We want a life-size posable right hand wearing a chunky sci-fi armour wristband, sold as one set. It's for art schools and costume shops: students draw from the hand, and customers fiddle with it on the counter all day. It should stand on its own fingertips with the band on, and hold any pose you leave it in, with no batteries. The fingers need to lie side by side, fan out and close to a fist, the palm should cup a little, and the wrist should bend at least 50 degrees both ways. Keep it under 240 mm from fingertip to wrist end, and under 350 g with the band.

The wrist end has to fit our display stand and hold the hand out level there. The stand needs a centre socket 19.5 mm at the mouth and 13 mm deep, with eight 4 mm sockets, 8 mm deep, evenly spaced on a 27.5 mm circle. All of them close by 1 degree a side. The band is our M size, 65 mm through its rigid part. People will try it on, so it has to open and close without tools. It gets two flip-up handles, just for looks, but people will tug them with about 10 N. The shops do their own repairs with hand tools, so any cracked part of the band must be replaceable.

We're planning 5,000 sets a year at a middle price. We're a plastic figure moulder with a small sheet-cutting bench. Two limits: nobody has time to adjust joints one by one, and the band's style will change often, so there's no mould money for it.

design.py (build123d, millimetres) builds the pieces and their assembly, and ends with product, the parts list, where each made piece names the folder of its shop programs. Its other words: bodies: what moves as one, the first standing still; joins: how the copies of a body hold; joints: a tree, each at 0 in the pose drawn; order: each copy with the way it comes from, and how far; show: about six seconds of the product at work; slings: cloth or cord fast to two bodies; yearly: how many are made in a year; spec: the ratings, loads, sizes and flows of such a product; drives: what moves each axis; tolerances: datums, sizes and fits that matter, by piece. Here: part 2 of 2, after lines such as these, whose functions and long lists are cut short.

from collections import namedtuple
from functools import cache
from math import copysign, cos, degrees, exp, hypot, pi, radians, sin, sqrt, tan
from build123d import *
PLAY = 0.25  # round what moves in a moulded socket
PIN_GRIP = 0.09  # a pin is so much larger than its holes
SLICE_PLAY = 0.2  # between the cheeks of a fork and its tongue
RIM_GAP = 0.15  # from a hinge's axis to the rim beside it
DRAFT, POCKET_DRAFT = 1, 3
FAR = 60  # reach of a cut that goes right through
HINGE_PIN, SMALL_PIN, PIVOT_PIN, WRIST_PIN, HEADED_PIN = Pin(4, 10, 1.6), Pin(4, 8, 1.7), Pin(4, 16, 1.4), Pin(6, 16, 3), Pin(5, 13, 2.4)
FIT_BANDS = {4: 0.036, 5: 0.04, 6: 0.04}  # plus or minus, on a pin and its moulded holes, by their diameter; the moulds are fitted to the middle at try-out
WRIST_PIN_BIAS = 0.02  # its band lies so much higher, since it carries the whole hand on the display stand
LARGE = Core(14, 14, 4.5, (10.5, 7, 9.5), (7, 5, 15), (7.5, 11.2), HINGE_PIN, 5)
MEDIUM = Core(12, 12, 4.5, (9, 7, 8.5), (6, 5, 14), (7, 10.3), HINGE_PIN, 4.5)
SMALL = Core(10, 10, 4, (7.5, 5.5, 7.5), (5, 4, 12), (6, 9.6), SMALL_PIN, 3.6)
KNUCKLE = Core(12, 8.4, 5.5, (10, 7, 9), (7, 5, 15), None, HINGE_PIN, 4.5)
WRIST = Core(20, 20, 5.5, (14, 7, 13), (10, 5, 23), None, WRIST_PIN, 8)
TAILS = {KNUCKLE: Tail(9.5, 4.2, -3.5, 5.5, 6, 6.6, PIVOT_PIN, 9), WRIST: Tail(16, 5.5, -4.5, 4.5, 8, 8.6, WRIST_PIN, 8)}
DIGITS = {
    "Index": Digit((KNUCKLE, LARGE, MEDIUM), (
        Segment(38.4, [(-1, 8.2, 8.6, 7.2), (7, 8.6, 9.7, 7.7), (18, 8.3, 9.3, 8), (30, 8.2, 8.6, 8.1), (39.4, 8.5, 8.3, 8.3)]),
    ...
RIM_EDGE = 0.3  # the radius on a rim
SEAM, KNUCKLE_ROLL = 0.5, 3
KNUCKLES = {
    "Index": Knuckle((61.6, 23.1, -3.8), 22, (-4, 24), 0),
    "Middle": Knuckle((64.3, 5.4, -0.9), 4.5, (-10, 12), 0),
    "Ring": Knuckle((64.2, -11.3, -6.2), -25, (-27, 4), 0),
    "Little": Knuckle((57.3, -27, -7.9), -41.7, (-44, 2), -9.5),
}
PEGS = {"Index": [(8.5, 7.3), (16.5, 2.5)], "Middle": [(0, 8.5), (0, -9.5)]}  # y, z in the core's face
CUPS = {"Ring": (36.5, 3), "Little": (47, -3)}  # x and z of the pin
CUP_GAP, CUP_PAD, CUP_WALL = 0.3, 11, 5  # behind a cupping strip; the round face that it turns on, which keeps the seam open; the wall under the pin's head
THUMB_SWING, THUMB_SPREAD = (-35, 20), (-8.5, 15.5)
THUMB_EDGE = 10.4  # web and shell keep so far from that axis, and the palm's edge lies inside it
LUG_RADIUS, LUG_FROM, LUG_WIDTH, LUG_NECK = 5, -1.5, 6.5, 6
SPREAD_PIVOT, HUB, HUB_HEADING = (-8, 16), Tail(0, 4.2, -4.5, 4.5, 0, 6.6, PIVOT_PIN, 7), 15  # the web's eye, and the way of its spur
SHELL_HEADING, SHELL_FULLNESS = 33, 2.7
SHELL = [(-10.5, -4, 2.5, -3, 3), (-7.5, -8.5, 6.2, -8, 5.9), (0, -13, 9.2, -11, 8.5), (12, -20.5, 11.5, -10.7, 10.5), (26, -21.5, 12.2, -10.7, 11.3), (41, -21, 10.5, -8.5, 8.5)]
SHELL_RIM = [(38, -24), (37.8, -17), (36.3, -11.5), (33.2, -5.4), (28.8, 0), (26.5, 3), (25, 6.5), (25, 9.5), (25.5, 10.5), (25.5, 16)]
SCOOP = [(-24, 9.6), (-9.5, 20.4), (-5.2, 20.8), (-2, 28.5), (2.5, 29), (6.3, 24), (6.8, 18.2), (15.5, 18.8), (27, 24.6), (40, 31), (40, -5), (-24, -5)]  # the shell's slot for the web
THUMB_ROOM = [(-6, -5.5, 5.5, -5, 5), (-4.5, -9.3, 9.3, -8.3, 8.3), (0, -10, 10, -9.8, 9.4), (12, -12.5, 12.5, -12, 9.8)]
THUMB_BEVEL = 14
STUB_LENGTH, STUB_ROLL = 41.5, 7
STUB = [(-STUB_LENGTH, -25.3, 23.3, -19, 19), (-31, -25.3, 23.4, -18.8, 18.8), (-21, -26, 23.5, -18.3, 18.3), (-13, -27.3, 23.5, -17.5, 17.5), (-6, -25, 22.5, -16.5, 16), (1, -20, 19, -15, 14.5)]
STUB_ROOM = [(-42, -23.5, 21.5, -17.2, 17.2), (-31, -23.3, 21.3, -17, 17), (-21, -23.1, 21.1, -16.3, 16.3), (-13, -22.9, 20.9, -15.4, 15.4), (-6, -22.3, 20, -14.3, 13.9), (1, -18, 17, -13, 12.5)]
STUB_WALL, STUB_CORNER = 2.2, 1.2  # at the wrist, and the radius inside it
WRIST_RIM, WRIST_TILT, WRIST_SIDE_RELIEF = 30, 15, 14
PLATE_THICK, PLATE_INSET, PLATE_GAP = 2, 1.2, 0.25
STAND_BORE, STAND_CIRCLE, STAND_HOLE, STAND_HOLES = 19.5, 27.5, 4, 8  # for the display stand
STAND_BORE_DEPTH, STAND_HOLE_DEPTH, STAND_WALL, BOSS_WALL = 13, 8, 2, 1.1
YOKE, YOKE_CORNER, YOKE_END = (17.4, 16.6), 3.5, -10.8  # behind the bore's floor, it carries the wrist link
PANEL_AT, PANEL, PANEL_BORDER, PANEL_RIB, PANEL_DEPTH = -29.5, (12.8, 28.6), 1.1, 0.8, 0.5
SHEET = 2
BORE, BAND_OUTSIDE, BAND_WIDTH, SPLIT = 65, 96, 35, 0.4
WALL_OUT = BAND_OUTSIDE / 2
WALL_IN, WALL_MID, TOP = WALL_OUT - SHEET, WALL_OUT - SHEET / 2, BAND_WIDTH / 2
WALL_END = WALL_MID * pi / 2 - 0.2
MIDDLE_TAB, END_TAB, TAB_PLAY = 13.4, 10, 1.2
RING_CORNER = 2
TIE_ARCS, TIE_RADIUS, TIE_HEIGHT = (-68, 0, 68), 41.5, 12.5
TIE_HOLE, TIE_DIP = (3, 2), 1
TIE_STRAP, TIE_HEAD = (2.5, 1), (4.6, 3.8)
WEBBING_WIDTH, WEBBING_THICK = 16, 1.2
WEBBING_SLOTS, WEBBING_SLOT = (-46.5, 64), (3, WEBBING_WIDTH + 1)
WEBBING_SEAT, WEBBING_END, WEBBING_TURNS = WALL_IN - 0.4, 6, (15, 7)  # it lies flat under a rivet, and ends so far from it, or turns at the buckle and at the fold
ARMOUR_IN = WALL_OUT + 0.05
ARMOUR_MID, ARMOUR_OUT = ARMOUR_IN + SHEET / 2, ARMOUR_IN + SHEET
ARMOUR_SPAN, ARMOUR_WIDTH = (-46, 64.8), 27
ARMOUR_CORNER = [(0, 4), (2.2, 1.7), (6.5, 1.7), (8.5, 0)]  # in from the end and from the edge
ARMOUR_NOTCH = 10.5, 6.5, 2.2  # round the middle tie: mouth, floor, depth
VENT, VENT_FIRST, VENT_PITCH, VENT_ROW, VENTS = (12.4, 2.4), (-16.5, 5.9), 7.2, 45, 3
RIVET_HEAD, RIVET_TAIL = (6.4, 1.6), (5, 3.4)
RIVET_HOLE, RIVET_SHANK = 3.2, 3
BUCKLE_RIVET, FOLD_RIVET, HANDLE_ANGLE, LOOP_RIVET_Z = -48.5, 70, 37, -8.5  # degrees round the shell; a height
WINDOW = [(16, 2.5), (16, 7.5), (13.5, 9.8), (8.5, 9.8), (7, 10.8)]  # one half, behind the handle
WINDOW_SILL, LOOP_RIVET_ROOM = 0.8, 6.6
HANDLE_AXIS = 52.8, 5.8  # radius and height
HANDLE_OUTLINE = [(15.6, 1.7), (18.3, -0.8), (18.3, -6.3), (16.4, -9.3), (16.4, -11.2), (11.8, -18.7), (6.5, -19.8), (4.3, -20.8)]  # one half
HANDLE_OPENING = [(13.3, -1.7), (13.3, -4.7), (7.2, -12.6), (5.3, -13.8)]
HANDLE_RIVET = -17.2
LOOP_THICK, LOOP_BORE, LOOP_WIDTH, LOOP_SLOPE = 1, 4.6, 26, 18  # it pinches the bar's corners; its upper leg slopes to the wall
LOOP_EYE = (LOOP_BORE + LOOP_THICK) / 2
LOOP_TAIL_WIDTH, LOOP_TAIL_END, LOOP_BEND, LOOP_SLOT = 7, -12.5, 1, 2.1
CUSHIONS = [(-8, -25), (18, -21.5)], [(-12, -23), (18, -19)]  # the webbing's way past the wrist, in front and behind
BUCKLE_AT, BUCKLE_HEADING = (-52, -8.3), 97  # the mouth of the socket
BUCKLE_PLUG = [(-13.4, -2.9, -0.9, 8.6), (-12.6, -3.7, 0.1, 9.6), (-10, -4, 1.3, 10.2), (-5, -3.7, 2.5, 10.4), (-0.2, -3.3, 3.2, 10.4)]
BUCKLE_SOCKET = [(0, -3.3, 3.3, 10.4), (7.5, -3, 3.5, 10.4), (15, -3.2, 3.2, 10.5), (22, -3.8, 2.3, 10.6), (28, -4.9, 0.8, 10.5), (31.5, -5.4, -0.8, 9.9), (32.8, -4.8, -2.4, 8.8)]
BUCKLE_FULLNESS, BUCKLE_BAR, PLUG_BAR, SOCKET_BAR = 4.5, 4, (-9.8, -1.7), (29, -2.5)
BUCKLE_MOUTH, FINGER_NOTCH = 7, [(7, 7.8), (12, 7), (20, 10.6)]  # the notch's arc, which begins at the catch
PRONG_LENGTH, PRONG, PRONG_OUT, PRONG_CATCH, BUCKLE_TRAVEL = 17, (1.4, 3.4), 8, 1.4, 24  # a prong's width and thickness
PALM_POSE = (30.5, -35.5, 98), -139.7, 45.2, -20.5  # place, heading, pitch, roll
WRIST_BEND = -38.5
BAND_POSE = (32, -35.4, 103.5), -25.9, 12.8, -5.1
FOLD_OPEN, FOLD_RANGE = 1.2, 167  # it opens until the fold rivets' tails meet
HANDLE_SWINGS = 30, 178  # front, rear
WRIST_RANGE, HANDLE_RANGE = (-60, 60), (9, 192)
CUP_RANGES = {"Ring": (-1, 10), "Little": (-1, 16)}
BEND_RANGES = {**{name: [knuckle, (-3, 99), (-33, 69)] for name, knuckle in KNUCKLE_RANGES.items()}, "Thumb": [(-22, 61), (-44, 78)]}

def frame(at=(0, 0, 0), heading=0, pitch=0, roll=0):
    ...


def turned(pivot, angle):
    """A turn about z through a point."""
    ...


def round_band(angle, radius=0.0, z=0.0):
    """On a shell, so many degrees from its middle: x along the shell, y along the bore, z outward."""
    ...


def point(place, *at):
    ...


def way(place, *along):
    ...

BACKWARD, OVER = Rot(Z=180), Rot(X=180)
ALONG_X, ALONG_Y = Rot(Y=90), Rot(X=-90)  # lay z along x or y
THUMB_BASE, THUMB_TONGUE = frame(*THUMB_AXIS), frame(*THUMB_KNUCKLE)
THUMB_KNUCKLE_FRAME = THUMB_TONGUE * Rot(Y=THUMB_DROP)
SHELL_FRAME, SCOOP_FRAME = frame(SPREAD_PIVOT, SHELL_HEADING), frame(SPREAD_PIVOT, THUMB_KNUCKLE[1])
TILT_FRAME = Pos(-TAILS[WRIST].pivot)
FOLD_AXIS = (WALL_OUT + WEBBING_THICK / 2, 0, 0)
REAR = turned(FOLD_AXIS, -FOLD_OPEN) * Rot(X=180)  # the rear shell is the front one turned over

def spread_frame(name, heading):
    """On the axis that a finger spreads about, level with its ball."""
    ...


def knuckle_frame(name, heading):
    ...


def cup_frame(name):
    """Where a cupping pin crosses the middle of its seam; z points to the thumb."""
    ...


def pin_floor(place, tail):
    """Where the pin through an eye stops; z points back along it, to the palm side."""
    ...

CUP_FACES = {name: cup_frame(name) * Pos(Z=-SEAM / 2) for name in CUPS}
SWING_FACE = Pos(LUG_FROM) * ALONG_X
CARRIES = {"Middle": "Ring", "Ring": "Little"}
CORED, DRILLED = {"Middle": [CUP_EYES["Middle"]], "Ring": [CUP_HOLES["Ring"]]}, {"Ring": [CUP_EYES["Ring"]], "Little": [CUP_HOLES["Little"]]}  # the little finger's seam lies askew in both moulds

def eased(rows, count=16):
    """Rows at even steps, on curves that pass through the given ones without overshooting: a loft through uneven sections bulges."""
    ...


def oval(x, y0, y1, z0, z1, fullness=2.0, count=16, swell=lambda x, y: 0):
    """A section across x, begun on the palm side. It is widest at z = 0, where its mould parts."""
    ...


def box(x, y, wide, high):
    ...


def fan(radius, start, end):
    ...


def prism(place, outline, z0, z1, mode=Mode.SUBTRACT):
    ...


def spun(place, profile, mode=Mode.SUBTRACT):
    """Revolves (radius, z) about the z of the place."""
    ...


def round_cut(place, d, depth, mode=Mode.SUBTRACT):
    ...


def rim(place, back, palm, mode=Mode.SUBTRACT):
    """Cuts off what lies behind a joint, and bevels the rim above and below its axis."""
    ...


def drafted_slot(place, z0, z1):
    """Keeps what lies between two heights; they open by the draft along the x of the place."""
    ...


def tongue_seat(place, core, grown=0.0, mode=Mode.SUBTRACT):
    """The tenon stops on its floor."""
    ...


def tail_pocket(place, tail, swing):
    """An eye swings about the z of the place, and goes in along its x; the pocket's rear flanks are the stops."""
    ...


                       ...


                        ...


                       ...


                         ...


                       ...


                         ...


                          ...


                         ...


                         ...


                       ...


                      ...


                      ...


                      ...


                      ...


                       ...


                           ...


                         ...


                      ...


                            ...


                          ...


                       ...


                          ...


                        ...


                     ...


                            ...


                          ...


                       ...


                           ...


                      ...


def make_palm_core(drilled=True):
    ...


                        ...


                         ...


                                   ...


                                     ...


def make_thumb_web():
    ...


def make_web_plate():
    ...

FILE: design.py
def thumb_room(grown=0.0, mode=Mode.SUBTRACT):
    """All that opens to the shell's rim."""
    half = THUMB_ROOM[2][2] + grown
    loft([THUMB_TONGUE * Plane.YZ.offset(x - grown).location * Pos((y0 + y1) / 2, (z0 + z1) / 2) * Face(Wire([Edge.make_ellipse((y1 - y0) / 2 + grown, (z1 - z0) / 2 + grown)])) for x, y0, y1, z0, z1 in THUMB_ROOM], ruled=True, mode=mode)
    prism(SHELL_FRAME * Pos(-grown), [*SHELL_RIM, (FAR, 16), (FAR, -24)], -FAR, FAR, mode)
    prism(THUMB_KNUCKLE_FRAME * Pos(-grown) * Rot(X=90), [(FAR, 0), (-RIM_GAP, 0), (-RIM_GAP - 25 * tan(radians(THUMB_BEVEL)), -25), (FAR, -25)], -half, half, mode)
    tongue_seat(THUMB_TONGUE * BACKWARD, DIGITS["Thumb"].cores[0], grown, mode)


def scoop(grown=0.0, mode=Mode.SUBTRACT):
    """All that opens to the palm: the web slides into the shell, and stops it both ways."""
    with BuildPart() as slot:
        with BuildSketch(Plane.XY.offset(-FAR / 2)):
            Polygon(*SCOOP[::-1], align=None)
            if grown:
                offset(amount=grown, kind=Kind.INTERSECTION)
        extrude(amount=FAR)
        drafted_slot(SCOOP_FRAME * BACKWARD, HUB.bottom - SLICE_PLAY - grown, HUB.top + SLICE_PLAY + grown)
    add(slot.part, mode=mode)
    round_cut(turned(SPREAD_PIVOT, -THUMB_SPREAD[0]) * Pos(-FAR) * ALONG_X, 2 * (THUMB_EDGE + grown), 2 * FAR, mode)


def make_thumb_shell():
    with BuildPart() as part:
        loft([SHELL_FRAME * oval(*row, SHELL_FULLNESS) for row in eased(SHELL)])
        thumb_room()
        scoop()
        round_cut(pin_floor(Pos(*SPREAD_PIVOT), HUB), HUB.pin.d, FAR / 2)
    return part.part


# ================================================================ wrist stub
STUB_SKIN = Rot(X=STUB_ROLL)
STUB_END = STUB_SKIN * Pos(-STUB_LENGTH) * ALONG_X  # z points into the end face
STAND_PLACES = [STUB_END * place for place in PolarLocations(STAND_CIRCLE / 2, STAND_HOLES)]


def end_oval(inset):
    x, y0, y1, z0, z1 = STUB[0]
    return STUB_SKIN * oval(x, y0 + inset, y1 - inset, z0 + inset, z1 - inset)


def stub_rim(behind=0.0, mode=Mode.SUBTRACT):
    for side in (-1, 1):
        rim(Pos(-behind) * turned(TILT_FRAME.position, side * WRIST_SIDE_RELIEF) * BACKWARD, WRIST_RIM, WRIST_RIM, mode)


def stub_window(mode=Mode.SUBTRACT):
    """The ball swings from side to side in it."""
    with BuildSketch(Plane.YZ.offset(1)) as window:
        SlotCenterToCenter(2 * TAILS[WRIST].pivot * sin(radians(WRIST_TILT)), WRIST.ball + 4 * PLAY)
    extrude(window.sketch, -TAILS[WRIST].pivot, mode=mode)


def make_wrist_stub():
    with BuildPart() as panel:
        with BuildSketch(Plane(STUB_SKIN * Pos(PANEL_AT))):
            Rectangle(*PANEL)
            Rectangle(*(s - 2 * PANEL_BORDER for s in PANEL), mode=Mode.SUBTRACT)
            Rectangle(*(s - 2 * (PANEL_BORDER + PANEL_RIB) for s in PANEL))
            Rectangle(PANEL_RIB, PANEL[1] - 6, mode=Mode.SUBTRACT)
        extrude(amount=FAR)
        loft([STUB_SKIN * Pos(Z=-PANEL_DEPTH) * oval(*row) for row in eased(STUB)], mode=Mode.SUBTRACT)
    with BuildPart() as part:
        loft([STUB_SKIN * oval(*row) for row in eased(STUB)])
        fillet(part.faces().sort_by(Axis.X)[0].edges(), RIM_EDGE)
        add(panel.part, mode=Mode.SUBTRACT)
        stub_rim()
        with BuildPart(mode=Mode.SUBTRACT) as hollow:
            loft([STUB_SKIN * oval(*row) for row in eased(STUB_ROOM)])
            stub_rim(STUB_WALL / cos(radians(WRIST_RIM)))
            fillet(hollow.faces().filter_by(GeomType.PLANE).sort_by(Axis.X)[1:].edges(), STUB_CORNER)
        extrude(end_oval(PLATE_INSET - PLATE_GAP), PLATE_THICK, dir=(1, 0, 0), mode=Mode.SUBTRACT)
        stub_window()
    return part.part


def stand_socket(place, d, depth, wall=None):
    """A hole for the display stand, or with a wall the boss round it."""
    r, lean = d / 2, tan(radians(DRAFT))
    if wall:
        spun(place, [(0, 1), (r + wall, 1), (r + wall - depth * lean, depth + wall), (0, depth + wall)], Mode.ADD)
    else:
        spun(place, [(0, 0), (r + RIM_EDGE, 0), (r, RIM_EDGE), (r - depth * lean, depth), (0, depth)])


def make_end_plate():
    tail = TAILS[WRIST]
    with BuildPart() as part:
        extrude(end_oval(PLATE_INSET), PLATE_THICK, dir=(1, 0, 0))
        chamfer(part.faces().sort_by(Axis.X)[0].edges(), RIM_EDGE)
        stand_socket(STUB_END, STAND_BORE, STAND_BORE_DEPTH, STAND_WALL)
        for place in STAND_PLACES:
            stand_socket(place, STAND_HOLE, STAND_HOLE_DEPTH, BOSS_WALL)
        with BuildSketch(Plane.YZ.offset(STAND_BORE_DEPTH + 1 - STUB_LENGTH)):
            RectangleRounded(*YOKE, YOKE_CORNER)
        extrude(amount=YOKE_END + STUB_LENGTH - STAND_BORE_DEPTH - 1, taper=DRAFT)
        stand_socket(STUB_END, STAND_BORE, STAND_BORE_DEPTH)
        for place in STAND_PLACES:
            stand_socket(place, STAND_HOLE, STAND_HOLE_DEPTH)
        tail_pocket(TILT_FRAME, tail, (-WRIST_TILT, WRIST_TILT))
        round_cut(TILT_FRAME * Pos(Z=-FAR / 2), tail.pin.d, FAR)
    return part.part


# ================================================================ band: the flats of its curved plates, as (arc, height)
Flat = namedtuple("Flat", "radius span width cuts slots")  # cuts: outlines; slots: (arc, height, length, width, angle), round at their ends


def both_halves(half, x=0.0):
    return [(x + u, v) for u, v in half] + [(x - u, v) for u, v in half[::-1]]


def upper_leg(radius):
    """The height of the handle loop's upper leg, so far from the band's axis."""
    out, z = HANDLE_AXIS
    return z + LOOP_EYE / cos(radians(LOOP_SLOPE)) + (radius - out) * tan(radians(LOOP_SLOPE))


def wall_flat():
    arc = lambda angle: radians(angle) * WALL_MID
    step = WALL_END - END_TAB - MIDDLE_TAB / 2
    cuts = [box(end * (MIDDLE_TAB + step) / 2, edge * TOP, step, 2 * SHEET) for end in (1, -1) for edge in (1, -1)]
    cuts += [box(s, edge * TOP, TIE_HOLE[0], 2 * TIE_DIP) for s in TIE_ARCS for edge in (1, -1)]
    cuts += [box(s, edge * TIE_HEIGHT, *TIE_HOLE) for s in TIE_ARCS for edge in (1, -1)]
    cuts += [box(s, 0, *WEBBING_SLOT) for s in WEBBING_SLOTS]
    slots = [(arc(HANDLE_ANGLE), z, LOOP_TAIL_WIDTH + 2.5, LOOP_SLOT, 0) for z in (HANDLE_AXIS[1] - LOOP_EYE, upper_leg(WALL_MID))]
    slots += [(arc(angle), z, RIVET_HOLE, RIVET_HOLE, 0) for angle, z in ((BUCKLE_RIVET, 0), (FOLD_RIVET, 0), (HANDLE_ANGLE, LOOP_RIVET_Z))]
    return Flat(WALL_MID, (-WALL_END, WALL_END), BAND_WIDTH, cuts, slots)


def armour_flat():
    arc = lambda angle: radians(angle) * ARMOUR_MID
    top, (mouth, floor, depth) = ARMOUR_WIDTH / 2, ARMOUR_NOTCH
    corner = [(-1, -1), (-1, ARMOUR_CORNER[0][1]), *ARMOUR_CORNER, (ARMOUR_CORNER[-1][0], -1)]
    cuts = [[(end - copysign(u, end) if u >= 0 else end + copysign(u, end), edge * (top - v)) for u, v in corner] for end in ARMOUR_SPAN for edge in (1, -1)]
    cuts += [both_halves([(floor / 2, edge * (top - depth)), (mouth / 2, edge * top), (mouth / 2, edge * (top + 1))]) for edge in (1, -1)]
    cuts.append(both_halves([(WINDOW[0][0] - 1.5, WINDOW_SILL), *WINDOW], arc(HANDLE_ANGLE)))
    slots = [(VENT_FIRST[0] - k * VENT_PITCH, row * VENT_FIRST[1], *VENT, -row * VENT_ROW) for k in range(VENTS) for row in (1, -1)]
    slots += [(arc(angle), 0, RIVET_HOLE, RIVET_HOLE, 0) for angle in (BUCKLE_RIVET, FOLD_RIVET)]
    slots.append((arc(HANDLE_ANGLE), LOOP_RIVET_Z, LOOP_RIVET_ROOM, LOOP_RIVET_ROOM, 0))
    return Flat(ARMOUR_MID, ARMOUR_SPAN, ARMOUR_WIDTH, cuts, slots)


def curved_plate(flat):
    start, end = (degrees(s / flat.radius) for s in flat.span)
    with BuildPart() as part:
        with BuildSketch(Plane(round_band(start + 90) * Rot(Y=180))):
            with Locations((flat.radius, 0)):
                Rectangle(SHEET, flat.width)
        revolve(axis=Axis.Z, revolution_arc=end - start)
        for outline in flat.cuts:  # the edges of a cut stand square to the sheet
            middle = sum(s for s, _ in outline) / len(outline)
            ends = [round_band(degrees(middle / flat.radius), r) * Face(Wire.make_polygon([(r * tan((s - middle) / flat.radius), z) for s, z in outline])) for r in (BORE / 2, BAND_OUTSIDE)]
            loft(ends, ruled=True, mode=Mode.SUBTRACT)
        for s, z, length, width, angle in flat.slots:
            with BuildSketch(Plane(round_band(degrees(s / flat.radius), flat.radius, z))):
                SlotOverall(length, width, angle) if length > width else Circle(width / 2)
            extrude(amount=2 * SHEET, both=True, mode=Mode.SUBTRACT)
    return part.part


def make_wall(): return curved_plate(wall_flat())
def make_armour_plate(): return curved_plate(armour_flat())


def make_half_ring():
    angle = lambda s: degrees(s / WALL_MID)
    with BuildPart() as part:
        with BuildSketch() as sketch:
            Circle(WALL_OUT)
            for middle, half in ((-90, MIDDLE_TAB / 2), (0, END_TAB), (180, END_TAB)):
                Polygon(*fan(FAR, middle - angle(half + TAB_PLAY), middle + angle(half + TAB_PLAY)), align=None, mode=Mode.SUBTRACT)
            Circle(WALL_IN - 0.1)
            Circle(BORE / 2, mode=Mode.SUBTRACT)
            split(bisect_by=Plane.XZ.offset(SPLIT / 2))
            fillet(sketch.vertices().sort_by_distance((0, 0, 0))[:2], RING_CORNER)
            with Locations(*[Rot(Z=angle(s)) * Pos(0, -TIE_RADIUS) for s in TIE_ARCS]):
                Circle(TIE_HOLE[0] / 2, mode=Mode.SUBTRACT)
        extrude(amount=SHEET)
    return part.part


def make_handle_frame():
    """One of a handle's two layers; the origin is the middle of its bar."""
    with BuildPart() as part:
        with BuildSketch():
            Polygon(*both_halves(HANDLE_OUTLINE)[::-1], align=None)
            Polygon(*both_halves(HANDLE_OPENING)[::-1], align=None, mode=Mode.SUBTRACT)
            with Locations((0, HANDLE_RIVET)):
                Circle(RIVET_HOLE / 2, mode=Mode.SUBTRACT)
        extrude(amount=SHEET)
    return part.part


def ribbon(corners, radii, thick):
    """The section of a strip whose middle runs through the corners, bent at each to its radius."""
    corners = [Vector(*c) for c in corners]
    ways = [(b - a).normalized() for a, b in zip(corners, corners[1:])]
    left = lambda w: Vector(-w.Y, w.X)
    edges, ends = [], []
    for side in (thick / 2, -thick / 2):
        first = last = corners[0] + left(ways[0]) * side
        for corner, before, after, radius in zip(corners[1:], ways, ways[1:], radii):
            lead, hand = radius * tan(radians(before.get_angle(after)) / 2), copysign(1, before.cross(after).Z)
            start, end = corner - before * lead + left(before) * side, corner + after * lead + left(after) * side
            if (start - last).length > 1e-6:
                edges.append(Edge.make_line(last, start))
            centre = corner - before * lead + left(before) * hand * radius
            edges.append(Edge.make_three_point_arc(start, centre + (corner - centre).normalized() * (radius - hand * side), end))
            last = end
        ends.append((first, corners[-1] + left(ways[-1]) * side))
        edges.append(Edge.make_line(last, ends[-1][1]))
    return Face(Wire([*edges, *(Edge.make_line(*pair) for pair in zip(*ends))]))


LOOP_TAIL_AT = sqrt(WALL_IN**2 - (LOOP_TAIL_WIDTH / 2) ** 2) - LOOP_THICK / 2  # the tail that lies on the wall
LOOP_INNER_TAIL_AT = LOOP_TAIL_AT - LOOP_THICK - 0.05


def make_handle_loop():
    """x points out from the band's axis, y along the bore."""
    (out, z), r, bend = HANDLE_AXIS, LOOP_EYE, LOOP_BEND + LOOP_THICK / 2
    corners = [(LOOP_TAIL_AT, LOOP_TAIL_END), (LOOP_TAIL_AT, z - r), (out + r, z - r), (out + r, upper_leg(out + r)), (LOOP_INNER_TAIL_AT, upper_leg(LOOP_INNER_TAIL_AT)), (LOOP_INNER_TAIL_AT, LOOP_TAIL_END)]
    with BuildPart() as part:
        extrude(ribbon(corners, (bend, r, r, bend), LOOP_THICK), LOOP_WIDTH / 2, both=True)
        for side in (1, -1):
            prism(Pos(), box(0, 0, 2 * ARMOUR_IN, FAR), side * LOOP_TAIL_WIDTH / 2, side * FAR)
        with Locations(Pos(WALL_IN, LOOP_RIVET_Z) * ALONG_X):
            Cylinder(RIVET_HOLE / 2, 8, mode=Mode.SUBTRACT)
    return part.part


# ================================================================ bought for the band
def make_cable_tie():
    """Drawn tight and cut flush; x points out from the band's axis, y along the bore."""
    (wide, thick), (head, tall) = TIE_STRAP, TIE_HEAD
    over, outside, under = TOP + thick / 2, WALL_OUT + 0.7, TIE_HEIGHT + 0.05
    corners = [(TIE_RADIUS + 1, over), (outside, over), (outside, under), (TIE_RADIUS, under), (TIE_RADIUS, TOP + 0.5)]
    with BuildPart() as part:
        with BuildSketch(Plane(Pos(TIE_RADIUS, TOP) * ALONG_Y)):
            RectangleRounded(head, head, 0.6)
        extrude(amount=tall, taper=4)
        with Locations((TIE_RADIUS, TOP + tall, 0)):
            Box(thick + 0.4, 2, wide + 0.2, mode=Mode.SUBTRACT)
        extrude(ribbon(corners, (2.2, 1.5, 2.2), thick), wide / 2, both=True)
    return part.part


def make_push_rivet(grip):
    """As spread by its pin: the head bears on z = 0, the split tail lies beyond the grip."""
    (head, dome), (spread, tail), r = RIVET_HEAD, RIVET_TAIL, RIVET_SHANK / 2
    with BuildPart() as part:
        with BuildSketch(Plane.XZ):
            with BuildLine():
                ThreePointArc((0, dome), (head / 4, dome - 0.25), (head / 2, 0.5))
                Polyline((head / 2, 0.5), (head / 2, 0), (r, 0), (r, -grip), (spread / 2 - 0.4, -grip), (spread / 2, -grip - 1.2), (spread / 2 - 0.7, -grip - 2.2), (0, -grip - 2.2), (0, dome))
            make_face()
        revolve(axis=Axis.Z)
        with Locations((0, 0, -grip - 0.1)):
            with PolarLocations(0, 3):
                Box(spread, 1, tail, align=(Align.MIN, Align.CENTER, Align.MAX), mode=Mode.SUBTRACT)
        spun(Pos(Z=-grip), [(0, 0), (1.1, 0), (1.1, 0.5 - tail), (0.6, -tail), (0, -tail)], Mode.ADD)
    return part.part


BUCKLE = Pos(*BUCKLE_AT) * Rot(Z=BUCKLE_HEADING)  # x runs into the socket, y away from the band
PLUG_END, SOCKET_END = Pos(*PLUG_BAR), Pos(*SOCKET_BAR)  # the bars that the webbing goes round


def buckle_body(rows, bar):
    loft([oval(x, y0, y1, -half, half, BUCKLE_FULLNESS, 24) for x, y0, y1, half in eased(rows, 12)])
    with Locations(bar):
        Box(BUCKLE_BAR + 4 * WEBBING_THICK, FAR / 3, WEBBING_SLOT[1], mode=Mode.SUBTRACT)
        Cylinder(BUCKLE_BAR / 2, WEBBING_SLOT[1] + 1)

def make_buckle_plug():
    (wide, thick), catch = PRONG, BUCKLE_MOUTH + 0.1
    with BuildPart() as part:
        buckle_body(BUCKLE_PLUG, PLUG_END)
        with BuildSketch(Plane.XZ):  # the prongs and the guide between them
            with BuildLine():
                Polyline((PRONG_LENGTH, PRONG_OUT - 0.6), (PRONG_LENGTH, PRONG_OUT - wide), (-1, PRONG_OUT - wide), (-1, PRONG_OUT), (catch, PRONG_OUT), (catch, PRONG_OUT + PRONG_CATCH))
                TangentArc((catch, PRONG_OUT + PRONG_CATCH), (PRONG_LENGTH, PRONG_OUT - 0.6), tangent=(1, 0))
            make_face()
            mirror(about=Plane.XZ)
            with Locations((PRONG_LENGTH / 2 - 1, 0)):
                Rectangle(PRONG_LENGTH, 4)
        extrude(amount=thick / 2, both=True)
    return part.part


def make_buckle_socket():
    with BuildPart() as part:
        buckle_body(BUCKLE_SOCKET, SOCKET_END)
        Box(2 * (PRONG_LENGTH + 1), PRONG[1] + 0.3, 2 * PRONG_OUT + 0.3, mode=Mode.SUBTRACT)
        with BuildSketch(Plane.XZ):  # finger notches, whose edges the prongs catch on
            with BuildLine():
                ThreePointArc(*FINGER_NOTCH)
                Polyline(FINGER_NOTCH[-1], (FINGER_NOTCH[-1][0], FAR), (BUCKLE_MOUTH, FAR), FINGER_NOTCH[0])
            make_face()
            mirror(about=Plane.XZ)
        extrude(amount=FAR, both=True, mode=Mode.SUBTRACT)
    return part.part


def on_wall(rivet, along, layers):
    """Under so many layers of webbing on the inside of the wall, so far from a rivet."""
    return round_band(rivet, WEBBING_SEAT - layers * WEBBING_THICK) * Pos(along)


def into_slot(rivet, slot, layers):
    """Where the webbing that lies under a rivet turns into its slot."""
    return on_wall(rivet, (WEBBING_SEAT - layers * WEBBING_THICK) * tan(radians(slot - rivet)), layers)


def lay_webbing(places, radii, layers, rivets):
    extrude(ribbon([point(p)[:2] for p in places], radii, layers * WEBBING_THICK), WEBBING_WIDTH / 2, both=True)
    with Locations(*[half * round_band(angle, WALL_IN - 2) for half, angle in rivets]):
        Cylinder(RIVET_SHANK / 2, 5, mode=Mode.SUBTRACT)


def make_hinge_strap():
    """From one fold rivet out over the fold, and in to the other."""
    slot, outside = degrees(WEBBING_SLOTS[1] / WALL_MID), WALL_OUT + WEBBING_THICK / 2 + 0.3
    half = [on_wall(FOLD_RIVET, -WEBBING_END, 0.5), into_slot(FOLD_RIVET, slot, 0.5), round_band(slot, outside)]
    with BuildPart() as part:
        lay_webbing([*half, Pos(outside + 0.2), *[REAR * p for p in half[::-1]]], [1, 1, 20, 1, 1], 1, [(Pos(), FOLD_RIVET), (REAR, FOLD_RIVET)])
    return part.part


def cushion(bends):
    """Slack between a shell's two rivets, over whose heads it folds back."""
    places = [on_wall(BUCKLE_RIVET, WEBBING_END, 2.5), on_wall(BUCKLE_RIVET, -WEBBING_TURNS[0], 2.5), *(Pos(*at) for at in bends), on_wall(FOLD_RIVET, WEBBING_TURNS[1], 1.5), on_wall(FOLD_RIVET, -WEBBING_END, 1.5)]
    with BuildPart() as part:
        lay_webbing(places, [1.5, 40, 40, 1.5], 1, [(Pos(), BUCKLE_RIVET), (Pos(), FOLD_RIVET)])
    return part.part


def make_front_cushion(): return cushion(CUSHIONS[0])
def make_rear_cushion(): return cushion(CUSHIONS[1])


def buckle_strap(half, bar):
    """Folded round the buckle's bar; both ends go through the wall and under the rivet."""
    slot, bend = degrees(WEBBING_SLOTS[0] / WALL_MID), WEBBING_THICK + 0.1
    places = [on_wall(BUCKLE_RIVET, WEBBING_END, 1), into_slot(BUCKLE_RIVET, slot, 1), round_band(slot, WALL_OUT + 2)]
    aim = BUCKLE * bar * Pos(copysign(BUCKLE_BAR / 2, bar.position.X))  # it runs on to the bar's near side
    with BuildPart() as part:
        lay_webbing([*(half * p for p in places), aim], [bend, bend], 2, [(half, BUCKLE_RIVET)])
        with Locations(BUCKLE * bar):
            Cylinder(BUCKLE_BAR / 2 + WEBBING_THICK, WEBBING_WIDTH)
            Cylinder(BUCKLE_BAR / 2, WEBBING_WIDTH, mode=Mode.SUBTRACT)
    return part.part


def make_plug_strap(): return buckle_strap(Pos(), PLUG_END)
def make_socket_strap(): return buckle_strap(REAR, SOCKET_END)


HAND = frame(*PALM_POSE)
FOREARM = HAND * Rot(Y=-WRIST_BEND)
THUMB = HAND * THUMB_BASE
BAND = frame(*BAND_POSE)
SHELLS = [BAND, BAND * REAR]
Joint = namedtuple("Joint", "core before after fork mate")  # the frames on both sides of a hinge, and the places of its fork and its tongue or link


def digit_joints(digit):
    cores, segments, _, bends = DIGITS[digit]
    thumb, joints = digit == "Thumb", []
    before = THUMB * THUMB_KNUCKLE_FRAME if thumb else HAND * knuckle_frame(digit, KNUCKLES[digit].heading)
    for k, (core, segment, bend) in enumerate(zip(cores, segments, bends)):
        after = before * Rot(Y=bend)
        fork_at, mate_at = (before * Rot(Y=180), after) if k == 1 and not thumb else (after, (THUMB * THUMB_TONGUE if thumb and not k else before) * BACKWARD)
        joints.append(Joint(core, before, after, fork_at * OVER if thumb else fork_at, mate_at))  # the pins go in from the little finger's side, the thumb's from the other
        before = after * Pos(segment.length)
    return joints


JOINTS = {(digit, k): joint for digit in DIGITS for k, joint in enumerate(digit_joints(digit))}
JOINTS["Wrist", 0] = Joint(WRIST, FOREARM, HAND, HAND, FOREARM * BACKWARD)
forks = lambda core: [j.fork for j in JOINTS.values() if j.core == core]
mates = lambda core: [j.mate for j in JOINTS.values() if j.core == core]

# Each joint's pin, and the place of its tip
PINS = {key: (j.core.pin, j.fork * Pos(Y=j.core.floor) * OVER * ALONG_Y) for key, j in JOINTS.items()}
PINS |= {f"{name.lower()} spread": (PIVOT_PIN, HAND * pin_floor(spread_frame(name, 0), TAILS[KNUCKLE])) for name in KNUCKLES}
PINS |= {f"{name.lower()} cup": (HEADED_PIN, HAND * face * Pos(Z=SEAM + CUP_WALL - HEADED_PIN.length)) for name, face in CUP_FACES.items()}
PINS |= {"thumb spread": (PIVOT_PIN, THUMB * pin_floor(Pos(*SPREAD_PIVOT), HUB)), "thumb swing": (HEADED_PIN, THUMB * SWING_FACE * Pos(Z=LUG_WIDTH - HEADED_PIN.length)),
         "wrist tilt": (WRIST_PIN, FOREARM * pin_floor(TILT_FRAME, TAILS[WRIST]))}
pins = lambda size: [place for kind, place in PINS.values() if kind == size]


def copies(piece, places):
    return [place * piece for place in places]


upright = lambda angle: Rot(Z=angle - 90) * Rot(X=90)  # x out from the band's axis, y along the bore
HANDLES = [half * round_band(HANDLE_ANGLE, *HANDLE_AXIS) * Rot(X=-swing) for half, swing in zip(SHELLS, HANDLE_SWINGS)]
TIES = [half * Rot(Z=degrees(s / WALL_MID)) * Rot(Y=flip) * upright(0) for half in SHELLS for flip in (0, 180) for s in TIE_ARCS]
GRIPS = {"Handle": 2 * SHEET, "Loop": 4.4, **{name: ARMOUR_OUT - WEBBING_SEAT + layers * WEBBING_THICK for name, layers in (("Fold", 2), ("Buckle", 3))}}
inward = lambda name, angle, tail, z=0: [half * round_band(angle, tail - GRIPS[name], z) * Rot(X=180) for half in SHELLS]  # rivets pushed through from inside

if __name__ == "__main__":
    assembly = Compound(children=[
        HAND * make_palm_core(),  # Palm core-1
        FOREARM * make_wrist_stub(),  # Wrist stub-1
        FOREARM * make_end_plate(),  # End plate-1
        HAND * make_index_strip(),  # Index strip-1
        HAND * make_middle_strip(),  # Middle strip-1
        HAND * make_ring_strip(),  # Ring strip-1
        HAND * make_little_strip(),  # Little strip-1
        THUMB * make_thumb_web(),  # Thumb web-1
        THUMB * make_web_plate(),  # Web plate-1
        THUMB * make_thumb_shell(),  # Thumb shell-1
        JOINTS["Index", 0].after * make_index_proximal(),  # Index proximal-1
        JOINTS["Index", 1].after * make_index_medial(),  # Index medial-1
        JOINTS["Index", 2].after * make_index_tip(),  # Index tip-1
        JOINTS["Middle", 0].after * make_middle_proximal(),  # Middle proximal-1
        JOINTS["Middle", 1].after * make_middle_medial(),  # Middle medial-1
        JOINTS["Middle", 2].after * make_middle_tip(),  # Middle tip-1
        JOINTS["Ring", 0].after * make_ring_proximal(),  # Ring proximal-1
        JOINTS["Ring", 1].after * make_ring_medial(),  # Ring medial-1
        JOINTS["Ring", 2].after * make_ring_tip(),  # Ring tip-1
        JOINTS["Little", 0].after * make_little_proximal(),  # Little proximal-1
        JOINTS["Little", 1].after * make_little_medial(),  # Little medial-1
        JOINTS["Little", 2].after * make_little_tip(),  # Little tip-1
        JOINTS["Thumb", 0].after * make_thumb_proximal(),  # Thumb proximal-1
        JOINTS["Thumb", 1].after * make_thumb_tip(),  # Thumb tip-1
        *copies(make_large_fork(), forks(LARGE)),  # Large fork
        *copies(make_medium_fork(), forks(MEDIUM)),  # Medium fork
        *copies(make_small_fork(), forks(SMALL)),  # Small fork
        *copies(make_knuckle_fork(), forks(KNUCKLE)),  # Knuckle fork
        *copies(make_wrist_fork(), forks(WRIST)),  # Wrist fork
        *copies(make_large_tongue(), mates(LARGE)),  # Large tongue
        *copies(make_medium_tongue(), mates(MEDIUM)),  # Medium tongue
        *copies(make_small_tongue(), mates(SMALL)),  # Small tongue
        *copies(make_knuckle_link(), mates(KNUCKLE)),  # Knuckle link
        *copies(make_wrist_link(), mates(WRIST)),  # Wrist link
        *copies(make_hinge_pin(), pins(HINGE_PIN)),  # Hinge pin
        *copies(make_small_pin(), pins(SMALL_PIN)),  # Small pin
        *copies(make_pivot_pin(), pins(PIVOT_PIN)),  # Pivot pin
        *copies(make_wrist_pin(), pins(WRIST_PIN)),  # Wrist pin
        *copies(make_headed_pin(), pins(HEADED_PIN)),  # Headed pin
        *copies(make_wall(), SHELLS),  # Wall
        *copies(make_armour_plate(), SHELLS),  # Armour plate
        *copies(make_half_ring(), [half * Pos(Z=z) for half in SHELLS for z in (TOP - SHEET, -TOP)]),  # Half ring
        *copies(make_handle_frame(), [handle * Pos(Z=z) for handle in HANDLES for z in (0, -SHEET)]),  # Handle frame
        *copies(make_handle_loop(), [half * upright(HANDLE_ANGLE) for half in SHELLS]),  # Handle loop
        *copies(make_cable_tie(), TIES),  # Cable tie
        *copies(make_push_rivet(GRIPS["Handle"]), [handle * Pos(0, HANDLE_RIVET, SHEET) for handle in HANDLES]),  # Handle rivet
        *copies(make_push_rivet(GRIPS["Loop"]), inward("Loop", HANDLE_ANGLE, WALL_OUT, LOOP_RIVET_Z)),  # Loop rivet
        *copies(make_push_rivet(GRIPS["Fold"]), inward("Fold", FOLD_RIVET, ARMOUR_OUT)),  # Fold rivet
        *copies(make_push_rivet(GRIPS["Buckle"]), inward("Buckle", BUCKLE_RIVET, ARMOUR_OUT)),  # Buckle rivet
        BAND * make_hinge_strap(),  # Hinge strap-1
        SHELLS[0] * make_front_cushion(),  # Front cushion-1
        SHELLS[1] * make_rear_cushion(),  # Rear cushion-1
        BAND * make_plug_strap(),  # Plug strap-1
        BAND * make_socket_strap(),  # Socket strap-1
        BAND * BUCKLE * make_buckle_plug(),  # Buckle plug-1
        BAND * BUCKLE * make_buckle_socket(),  # Buckle socket-1
    ])

GREY, NEON, BLACK = "#85868b plastic", "#dcf53c plastic", "black plastic"
SEGMENTS = {digit: [f"{digit} {part}" for part in (("proximal", "tip") if digit == "Thumb" else ("proximal", "medial", "tip"))] for digit in DIGITS}
SIZE_NAMES = {LARGE: "Large", MEDIUM: "Medium", SMALL: "Small", KNUCKLE: "Knuckle", WRIST: "Wrist"}
PIN_NAMES = {HINGE_PIN: "Hinge pin", SMALL_PIN: "Small pin", PIVOT_PIN: "Pivot pin", WRIST_PIN: "Wrist pin", HEADED_PIN: "Headed pin"}
mate_name = lambda core: f"{SIZE_NAMES[core]} {'link' if core in TAILS else 'tongue'}"
made = lambda names, material, finish: {name: {"folder": name.lower().replace(" ", "_"), "material": material, "finish": finish} for name in names}
pieces = {
    **made(["Palm core", "Thumb web", "Web plate", "Thumb shell", *[f"{name} strip" for name in KNUCKLES], *sum(SEGMENTS.values(), [])], "PVC", GREY),
    **made(["Wrist stub", "End plate", *[f"{size} fork" for size in SIZE_NAMES.values()], *map(mate_name, SIZE_NAMES)], "ABS", GREY),
    **made(PIN_NAMES.values(), "acetal (POM)", GREY),
    **made(["Wall", "Armour plate", "Half ring", "Handle frame"], "acrylic", NEON),
    **made(["Handle loop"], "rubber EPDM", "black rubber"),
    "Cable tie": {"bought": "nylon cable tie 100 x 2.5", "material": "PA6", "finish": BLACK, "flexible": True},
    **{f"{name} rivet": {"bought": f"nylon push rivet 3 mm, grip {grip:.1f}", "material": "PA6", "finish": BLACK} for name, grip in GRIPS.items()},
    **{name: {"bought": f"polypropylene webbing 16 x 1.2, hot cut for the {name.lower()}", "material": "fabric", "finish": "black fabric"} for name in ("Hinge strap", "Front cushion", "Rear cushion", "Plug strap", "Socket strap")},
    **{f"Buckle {half}": {"bought": "contoured side-release buckle for 16 mm webbing", "material": "acetal (POM)", "finish": BLACK} for half in ("plug", "socket")},
}


def numbered(names):
    """The copy's name for each key, counted piece by piece."""
    order = list(names.values())
    return {key: f"{name}-{order[:k + 1].count(name)}" for k, (key, name) in enumerate(names.items())}


FORK = numbered({key: f"{SIZE_NAMES[j.core]} fork" for key, j in JOINTS.items()})
MATE = numbered({key: mate_name(j.core) for key, j in JOINTS.items()})
PIN = numbered({key: PIN_NAMES[size] for key, (size, _) in PINS.items()})
bodies, joins, joints, order = {"palm": ["Palm core-1"]}, [], [], []
X, Y, Z = (1, 0, 0), (0, 1, 0), (0, 0, 1)


def fix(copy, host, how):
    next(members for members in bodies.values() if host in members).append(copy)
    joins.append([copy, host, how])


def hinge(name, on, moves, place, axis, span, pose, holds_by, **more):
    joints.append({"name": name, "type": "hinge", "on": on, "moves": moves, "at": point(place), "axis": way(place, *axis), "range": [round(end - pose, 1) for end in span], "holds_by": holds_by, "lifted": True, **more})


def put(copy, place=None, along=None, travel=30, **more):
    return {"put": [copy], **({"from": way(place, *along), "travel": travel} if place is not None else {}), **more}


def pinned(key, host):
    """The step that presses a joint's pin into the host."""
    fix(PIN[key], host, "press")
    return put(PIN[key], PINS[key][1], Z)


def pinned_core(key, host):
    """Builds a fork and its tongue or link together, to be cemented into the host; gives the group's name."""
    name = f"{key[0].lower()} core {key[1] + 1}"
    fix(FORK[key], host, "glue")
    order.append({"group": name, "steps": [put(FORK[key]), put(MATE[key], JOINTS[key].fork, (-1, 0, 0)), pinned(key, FORK[key])]})
    return "@" + name


def posed(digit, *bends, spread=None):
    names = ("knuckle", "end") if digit == "Thumb" else ("knuckle", "middle", "end")
    moves = {f"{digit.lower()} {name}": round(angle - bend, 1) for name, angle, bend in zip(names, bends, DIGITS[digit].bends)}
    return moves if spread is None else moves | {f"{digit.lower()} spread": round(spread - KNUCKLES[digit].heading, 1)}


# As in a real hand, a finger's neighbours make way before it swings past their line.
MAKE_WAY = {"Index": posed("Middle", 0, spread=-5), "Middle": {}, "Ring": posed("Middle", 0, spread=6), "Little": posed("Middle", 0, spread=6) | posed("Ring", 0, spread=4)}

# What is glued is ABS on ABS or PVC on PVC, with solvent cement. The forks and tongues take a gap-filling ABS-to-PVC cement:
# it is put into the socket, so that the peg wipes it inward, away from the ball

# The wrist
wrist = "Wrist", 0
bodies |= {"wrist link": [MATE[wrist]], "forearm": ["End plate-1"]}
fix("Wrist stub-1", "End plate-1", "glue")
hinge("wrist bend", "palm", "wrist link", HAND, (0, -1, 0), WRIST_RANGE, WRIST_BEND, [PIN[wrist], MATE[wrist]])
hinge("wrist tilt", "wrist link", "forearm", FOREARM * TILT_FRAME, Z, (-WRIST_TILT, WRIST_TILT), 0, [PIN["wrist tilt"], MATE[wrist]])

# The palm and the thumb's base
for name in PEGS:
    fix(f"{name} strip-1", "Palm core-1", "glue")
for (carrier, name), on in zip(CARRIES.items(), ("palm", "ring strip")):
    low = name.lower()
    bodies[f"{low} strip"] = [f"{name} strip-1"]
    hinge(f"{low} cup", on, f"{low} strip", HAND * cup_frame(name), Z, CUP_RANGES[name], 0, [PIN[f"{low} cup"], f"{carrier} strip-1"], after=MAKE_WAY[name])
bodies |= {"thumb web": ["Thumb web-1"], "thumb shell": ["Thumb shell-1"]}
fix("Web plate-1", "Thumb web-1", "glue")
hinge("thumb swing", "palm", "thumb web", THUMB, X, THUMB_SWING, 0, [PIN["thumb swing"], "Thumb web-1"])
hinge("thumb spread", "thumb web", "thumb shell", THUMB * Pos(*SPREAD_PIVOT), Z, THUMB_SPREAD, 0, [PIN["thumb spread"], "Thumb web-1"])

# The digits, each from its root to its tip
for digit, (cores, *_, bends) in DIGITS.items():
    low, root = digit.lower(), (digit, 0)
    chain = ["thumb shell" if digit == "Thumb" else f"{low} link"] + [name.lower() for name in SEGMENTS[digit]]
    hosts = ["Thumb shell-1" if digit == "Thumb" else None] + [f"{name}-1" for name in SEGMENTS[digit]]
    bodies |= {name.lower(): [f"{name}-1"] for name in SEGMENTS[digit]}
    if digit != "Thumb":
        _, heading, spread, _ = KNUCKLES[digit]
        bodies[chain[0]] = [MATE[root]]
        hinge(f"{low} spread", f"{low} strip" if digit in CUPS else "palm", chain[0], HAND * spread_frame(digit, 0), Z, spread, heading, [PIN[f"{low} spread"], MATE[root]], after=posed(digit, 0) | MAKE_WAY[digit])
    steps = []
    for k, name in enumerate(("knuckle", "end") if digit == "Thumb" else ("knuckle", "middle", "end")):
        key = digit, k
        j = JOINTS[key]
        fork_host, mate_host = (hosts[k], hosts[k + 1]) if j.mate is j.after else (hosts[k + 1], hosts[k])
        if mate_host:
            fix(MATE[key], mate_host, "glue")
        hinge(f"{low} {name}", chain[k], chain[k + 1], j.before, Y, BEND_RANGES[digit][k], bends[k], [PIN[key], MATE[key]])
        steps += [put(pinned_core(key, fork_host), j.before if k else None, X), put(hosts[k + 1], j.after, X)]
    order.append({"group": f"{low} digit", "steps": steps})
for digit, knuckle in KNUCKLES.items():  # a finger's link slides into its strip
    low, host, way_in = digit.lower(), f"{digit} strip-1", HAND * spread_frame(digit, knuckle.entry)
    order.append({"group": f"{low} ray", "steps": [put(host), put(f"@{low} digit", way_in, X), pinned(f"{low} spread", host)]})
cup = lambda name: [put(f"@{name.lower()} ray", HAND * cup_frame(CARRIES[name]), Z), pinned(f"{CARRIES[name].lower()} cup", f"{CARRIES[name]} strip-1")]
fix(FORK[wrist], "Palm core-1", "glue")
order += [{"group": "outer rays", "steps": [put("@little ray"), *cup("Ring"), *cup("Middle")]},
          {"group": "web", "steps": [put("Thumb web-1"), put("Web plate-1", THUMB, Z)]},
          {"group": "thumb ray", "steps": [put("Thumb shell-1"), put("@thumb digit", THUMB * THUMB_TONGUE, X), put("@web", THUMB * SCOOP_FRAME, (-1, 0, 0)), pinned("thumb spread", "Thumb shell-1")]},
          {"group": "forearm", "steps": [put("End plate-1"), put(MATE[wrist], FOREARM, X), pinned("wrist tilt", "End plate-1"), put("Wrist stub-1", FOREARM, X, 70), put(FORK[wrist], HAND, X), pinned(wrist, FORK[wrist])]},
          put("Palm core-1"), put("@thumb ray", THUMB, Y), pinned("thumb swing", "Palm core-1"),
          put("@index ray", HAND, X), put("@outer rays", HAND, X), put("@forearm", HAND, (-1, 0, 0))]

# The band: two shells on a webbing hinge, lying on the hand
last_steps = []
for k, (side, half, handle, strap) in enumerate(zip(("front", "rear"), SHELLS, HANDLES, ("Plug strap-1", "Socket strap-1"))):
    one = lambda name: f"{name}-{k + 1}"
    some = lambda name, count: [f"{name}-{k * count + i + 1}" for i in range(count)]
    wall, armour, loop, rings, frames, ties = one("Wall"), one("Armour plate"), one("Handle loop"), some("Half ring", 2), some("Handle frame", 2), some("Cable tie", 2 * len(TIE_ARCS))
    pad = f"{side.capitalize()} cushion-1"
    bodies |= {f"{side} shell": [wall, armour, loop, strap, pad, *rings], f"{side} handle": frames[:]}
    for i, tie in enumerate(ties):
        fix(tie, wall, "tie")
        joins.append([tie, rings[i // len(TIE_ARCS)], "tie"])
    for name, held in (("Handle", frames), ("Loop", (wall, loop)), ("Fold", (wall, armour)), ("Buckle", (wall, armour))):
        fix(one(f"{name} rivet"), held[0], "snap")  # its pin spreads its tail behind the last layer
        joins.append([one(f"{name} rivet"), held[1], "snap"])
    hinge(f"{side} handle", f"{side} shell", f"{side} handle", handle, (-1, 0, 0), HANDLE_RANGE, HANDLE_SWINGS[k], [loop, frames[0]], lifted=False, slack=True)  # captive in its loop, whose rubber drags on the bar's corners
    rivet_in = lambda name, angle: put(one(f"{name} rivet"), half * round_band(angle), (0, 0, -1), 14)
    order.append({"group": f"{side} handle", "steps": [put(frames[1]), put(frames[0], handle, Z), put(one("Handle rivet"), handle, Z)]})
    order.append({"group": f"{side} wall", "steps": [put(wall), put(armour, half, (0, -1, 0)), put(f"@{side} handle", half * round_band(HANDLE_ANGLE), Z), put(loop, in_place="wound"), rivet_in("Loop", HANDLE_ANGLE)]})
    last_steps += [put(strap, in_place="threaded"), put(pad, half, Z), rivet_in("Fold", FOLD_RIVET), rivet_in("Buckle", BUCKLE_RIVET), put(rings[0], half, Z), put(rings[1], half, (0, 0, -1)), {"put": ties, "in_place": "tied"}]
bodies["buckle socket"] = ["Buckle socket-1"]
bodies["front shell"] += ["Buckle plug-1", "Hinge strap-1"]  # the plug hangs in its strap's fold, and the hinge strap is riveted to both shells
joints += [
    {"name": "band off", "type": "slide", "on": "palm", "moves": "front shell", "at": point(BAND), "axis": way(BAND, *Z), "range": [0, 70], "loose": True},
    # The prongs are clear after their own length, and the socket then swings aside on its strap
    {"name": "buckle", "type": "slide", "on": "rear shell", "moves": "buckle socket", "at": point(BAND * BUCKLE), "axis": way(BAND * BUCKLE, *X), "range": [0, BUCKLE_TRAVEL], "comes_out": True, "holds_by": ["Buckle plug-1", "Buckle socket-1"]},
    {"name": "band fold", "type": "hinge", "on": "front shell", "moves": "rear shell", "at": point(BAND, *FOLD_AXIS), "axis": way(BAND, 0, 0, -1), "range": [-FOLD_OPEN, FOLD_RANGE], "flexes": "Hinge strap-1", "after": {"buckle": BUCKLE_TRAVEL, "band off": 70}, "holds_by": "hand"},
]
order += [{"group": "band", "steps": [put("@front wall"), put("@rear wall", BAND, Y), {**put(None, BAND, (-1, 0, 0)), "put": ["Buckle plug-1", "Buckle socket-1"]}, put("Hinge strap-1", in_place="threaded"), *last_steps]},
          put("@band", BAND, Z, 70)]

together = lambda *bends: {joint: value for digit in KNUCKLES for joint, value in posed(digit, *bends, spread=-3 * (digit == "Little")).items()}
FLAT_HAND = together(0, 0, 0) | posed("Thumb", 0, 0) | {"thumb swing": 15, "thumb spread": 0, "ring cup": 0, "little cup": 0}
CUPPED = together(25, 25, 15) | {"thumb swing": 0, "ring cup": 4, "little cup": 5}
FIST = together(85, 95, 55) | posed("Index", 70, 98, 68) | {"ring cup": 0, "little cup": 0}
THUMB_IN = posed("Thumb", 54, 44) | {"thumb swing": -20, "thumb spread": 8}


def toleranced(size, *places, over=0.0, bias=0.0):
    """A pin's holes, or the pin itself so much over them, each by a place on its axis."""
    band = FIT_BANDS[size.d]
    return [{"at": point(place), "d": round(size.d + over, 2), "size": [round(bias - band, 3), round(bias + band, 3)]} for place in places]


# The diameters that the joints' grip depends on; the reamed holes are H7
cheeks = lambda place, tail: toleranced(tail.pin, place * Pos(Z=tail.top + 1), place * Pos(Z=tail.bottom - 1))
fits = {name: toleranced(size, Pos(Z=size.length / 2), over=PIN_GRIP, bias=WRIST_PIN_BIAS * (size == WRIST_PIN)) for size, name in PIN_NAMES.items()}
for core, name in SIZE_NAMES.items():
    fits[f"{name} fork"] = toleranced(core.pin, Pos(Y=core.slice / 2 + 1), Pos(Y=-core.slice / 2 - 1))
    fits[mate_name(core)] = toleranced(core.pin, Pos())
for core, tail in TAILS.items():
    fits[mate_name(core)] += toleranced(tail.pin, Pos(tail.pivot))
for name in KNUCKLES:
    fits[f"{name} strip"] = cheeks(spread_frame(name, 0), TAILS[KNUCKLE]) + toleranced(HEADED_PIN, *[bore.place * Pos(Z=bore.depth / 2) for bore in CORED.get(name, [])])
fits["End plate"] = cheeks(TILT_FRAME, TAILS[WRIST])
fits["Thumb shell"] = cheeks(Pos(*SPREAD_PIVOT), HUB)
fits["Thumb web"] = toleranced(HUB.pin, Pos(*SPREAD_PIVOT)) + toleranced(HEADED_PIN, SWING_FACE * Pos(Z=LUG_WIDTH / 2))

product = {
    "name": "Posable hand with armour wristband",
    "yearly": 5000,
    "pieces": pieces,
    "bodies": bodies,
    "joins": joins,
    "joints": joints,
    "drives": [],  # every axis is moved by hand
    "slings": [["Hinge strap-1", "front shell", "rear shell"], ["Socket strap-1", "rear shell", "buckle socket"]],
    "order": order,
    "show": [
        {"move": {"band off": 70}, "seconds": 0.5},
        {"move": {"buckle": BUCKLE_TRAVEL, "front handle": 70, "rear handle": -70}, "seconds": 0.4},
        {"move": {"band fold": 100}, "seconds": 0.5},
        {"move": FLAT_HAND, "seconds": 0.7},
        {"move": CUPPED, "seconds": 0.4},
        {"move": FIST, "seconds": 0.7},
        {"move": THUMB_IN, "seconds": 0.5},
        {"move": dict.fromkeys(THUMB_IN, 0), "seconds": 0.3},
        {"move": FLAT_HAND, "seconds": 0.6},
        {"move": {**dict.fromkeys(FLAT_HAND, 0), "wrist bend": 30, "wrist tilt": -10}, "seconds": 0.7},
        {"move": {"band fold": 0, "wrist bend": 0, "wrist tilt": 0}, "seconds": 0.5},
        {"move": {"buckle": 0, "front handle": 0, "rear handle": 0}, "seconds": 0.3},
        {"move": {"band off": 0}, "seconds": 0.5},
    ],
    "tolerances": {name: {"features": features} for name, features in fits.items()},
    "spec": {"grams": 300},
}
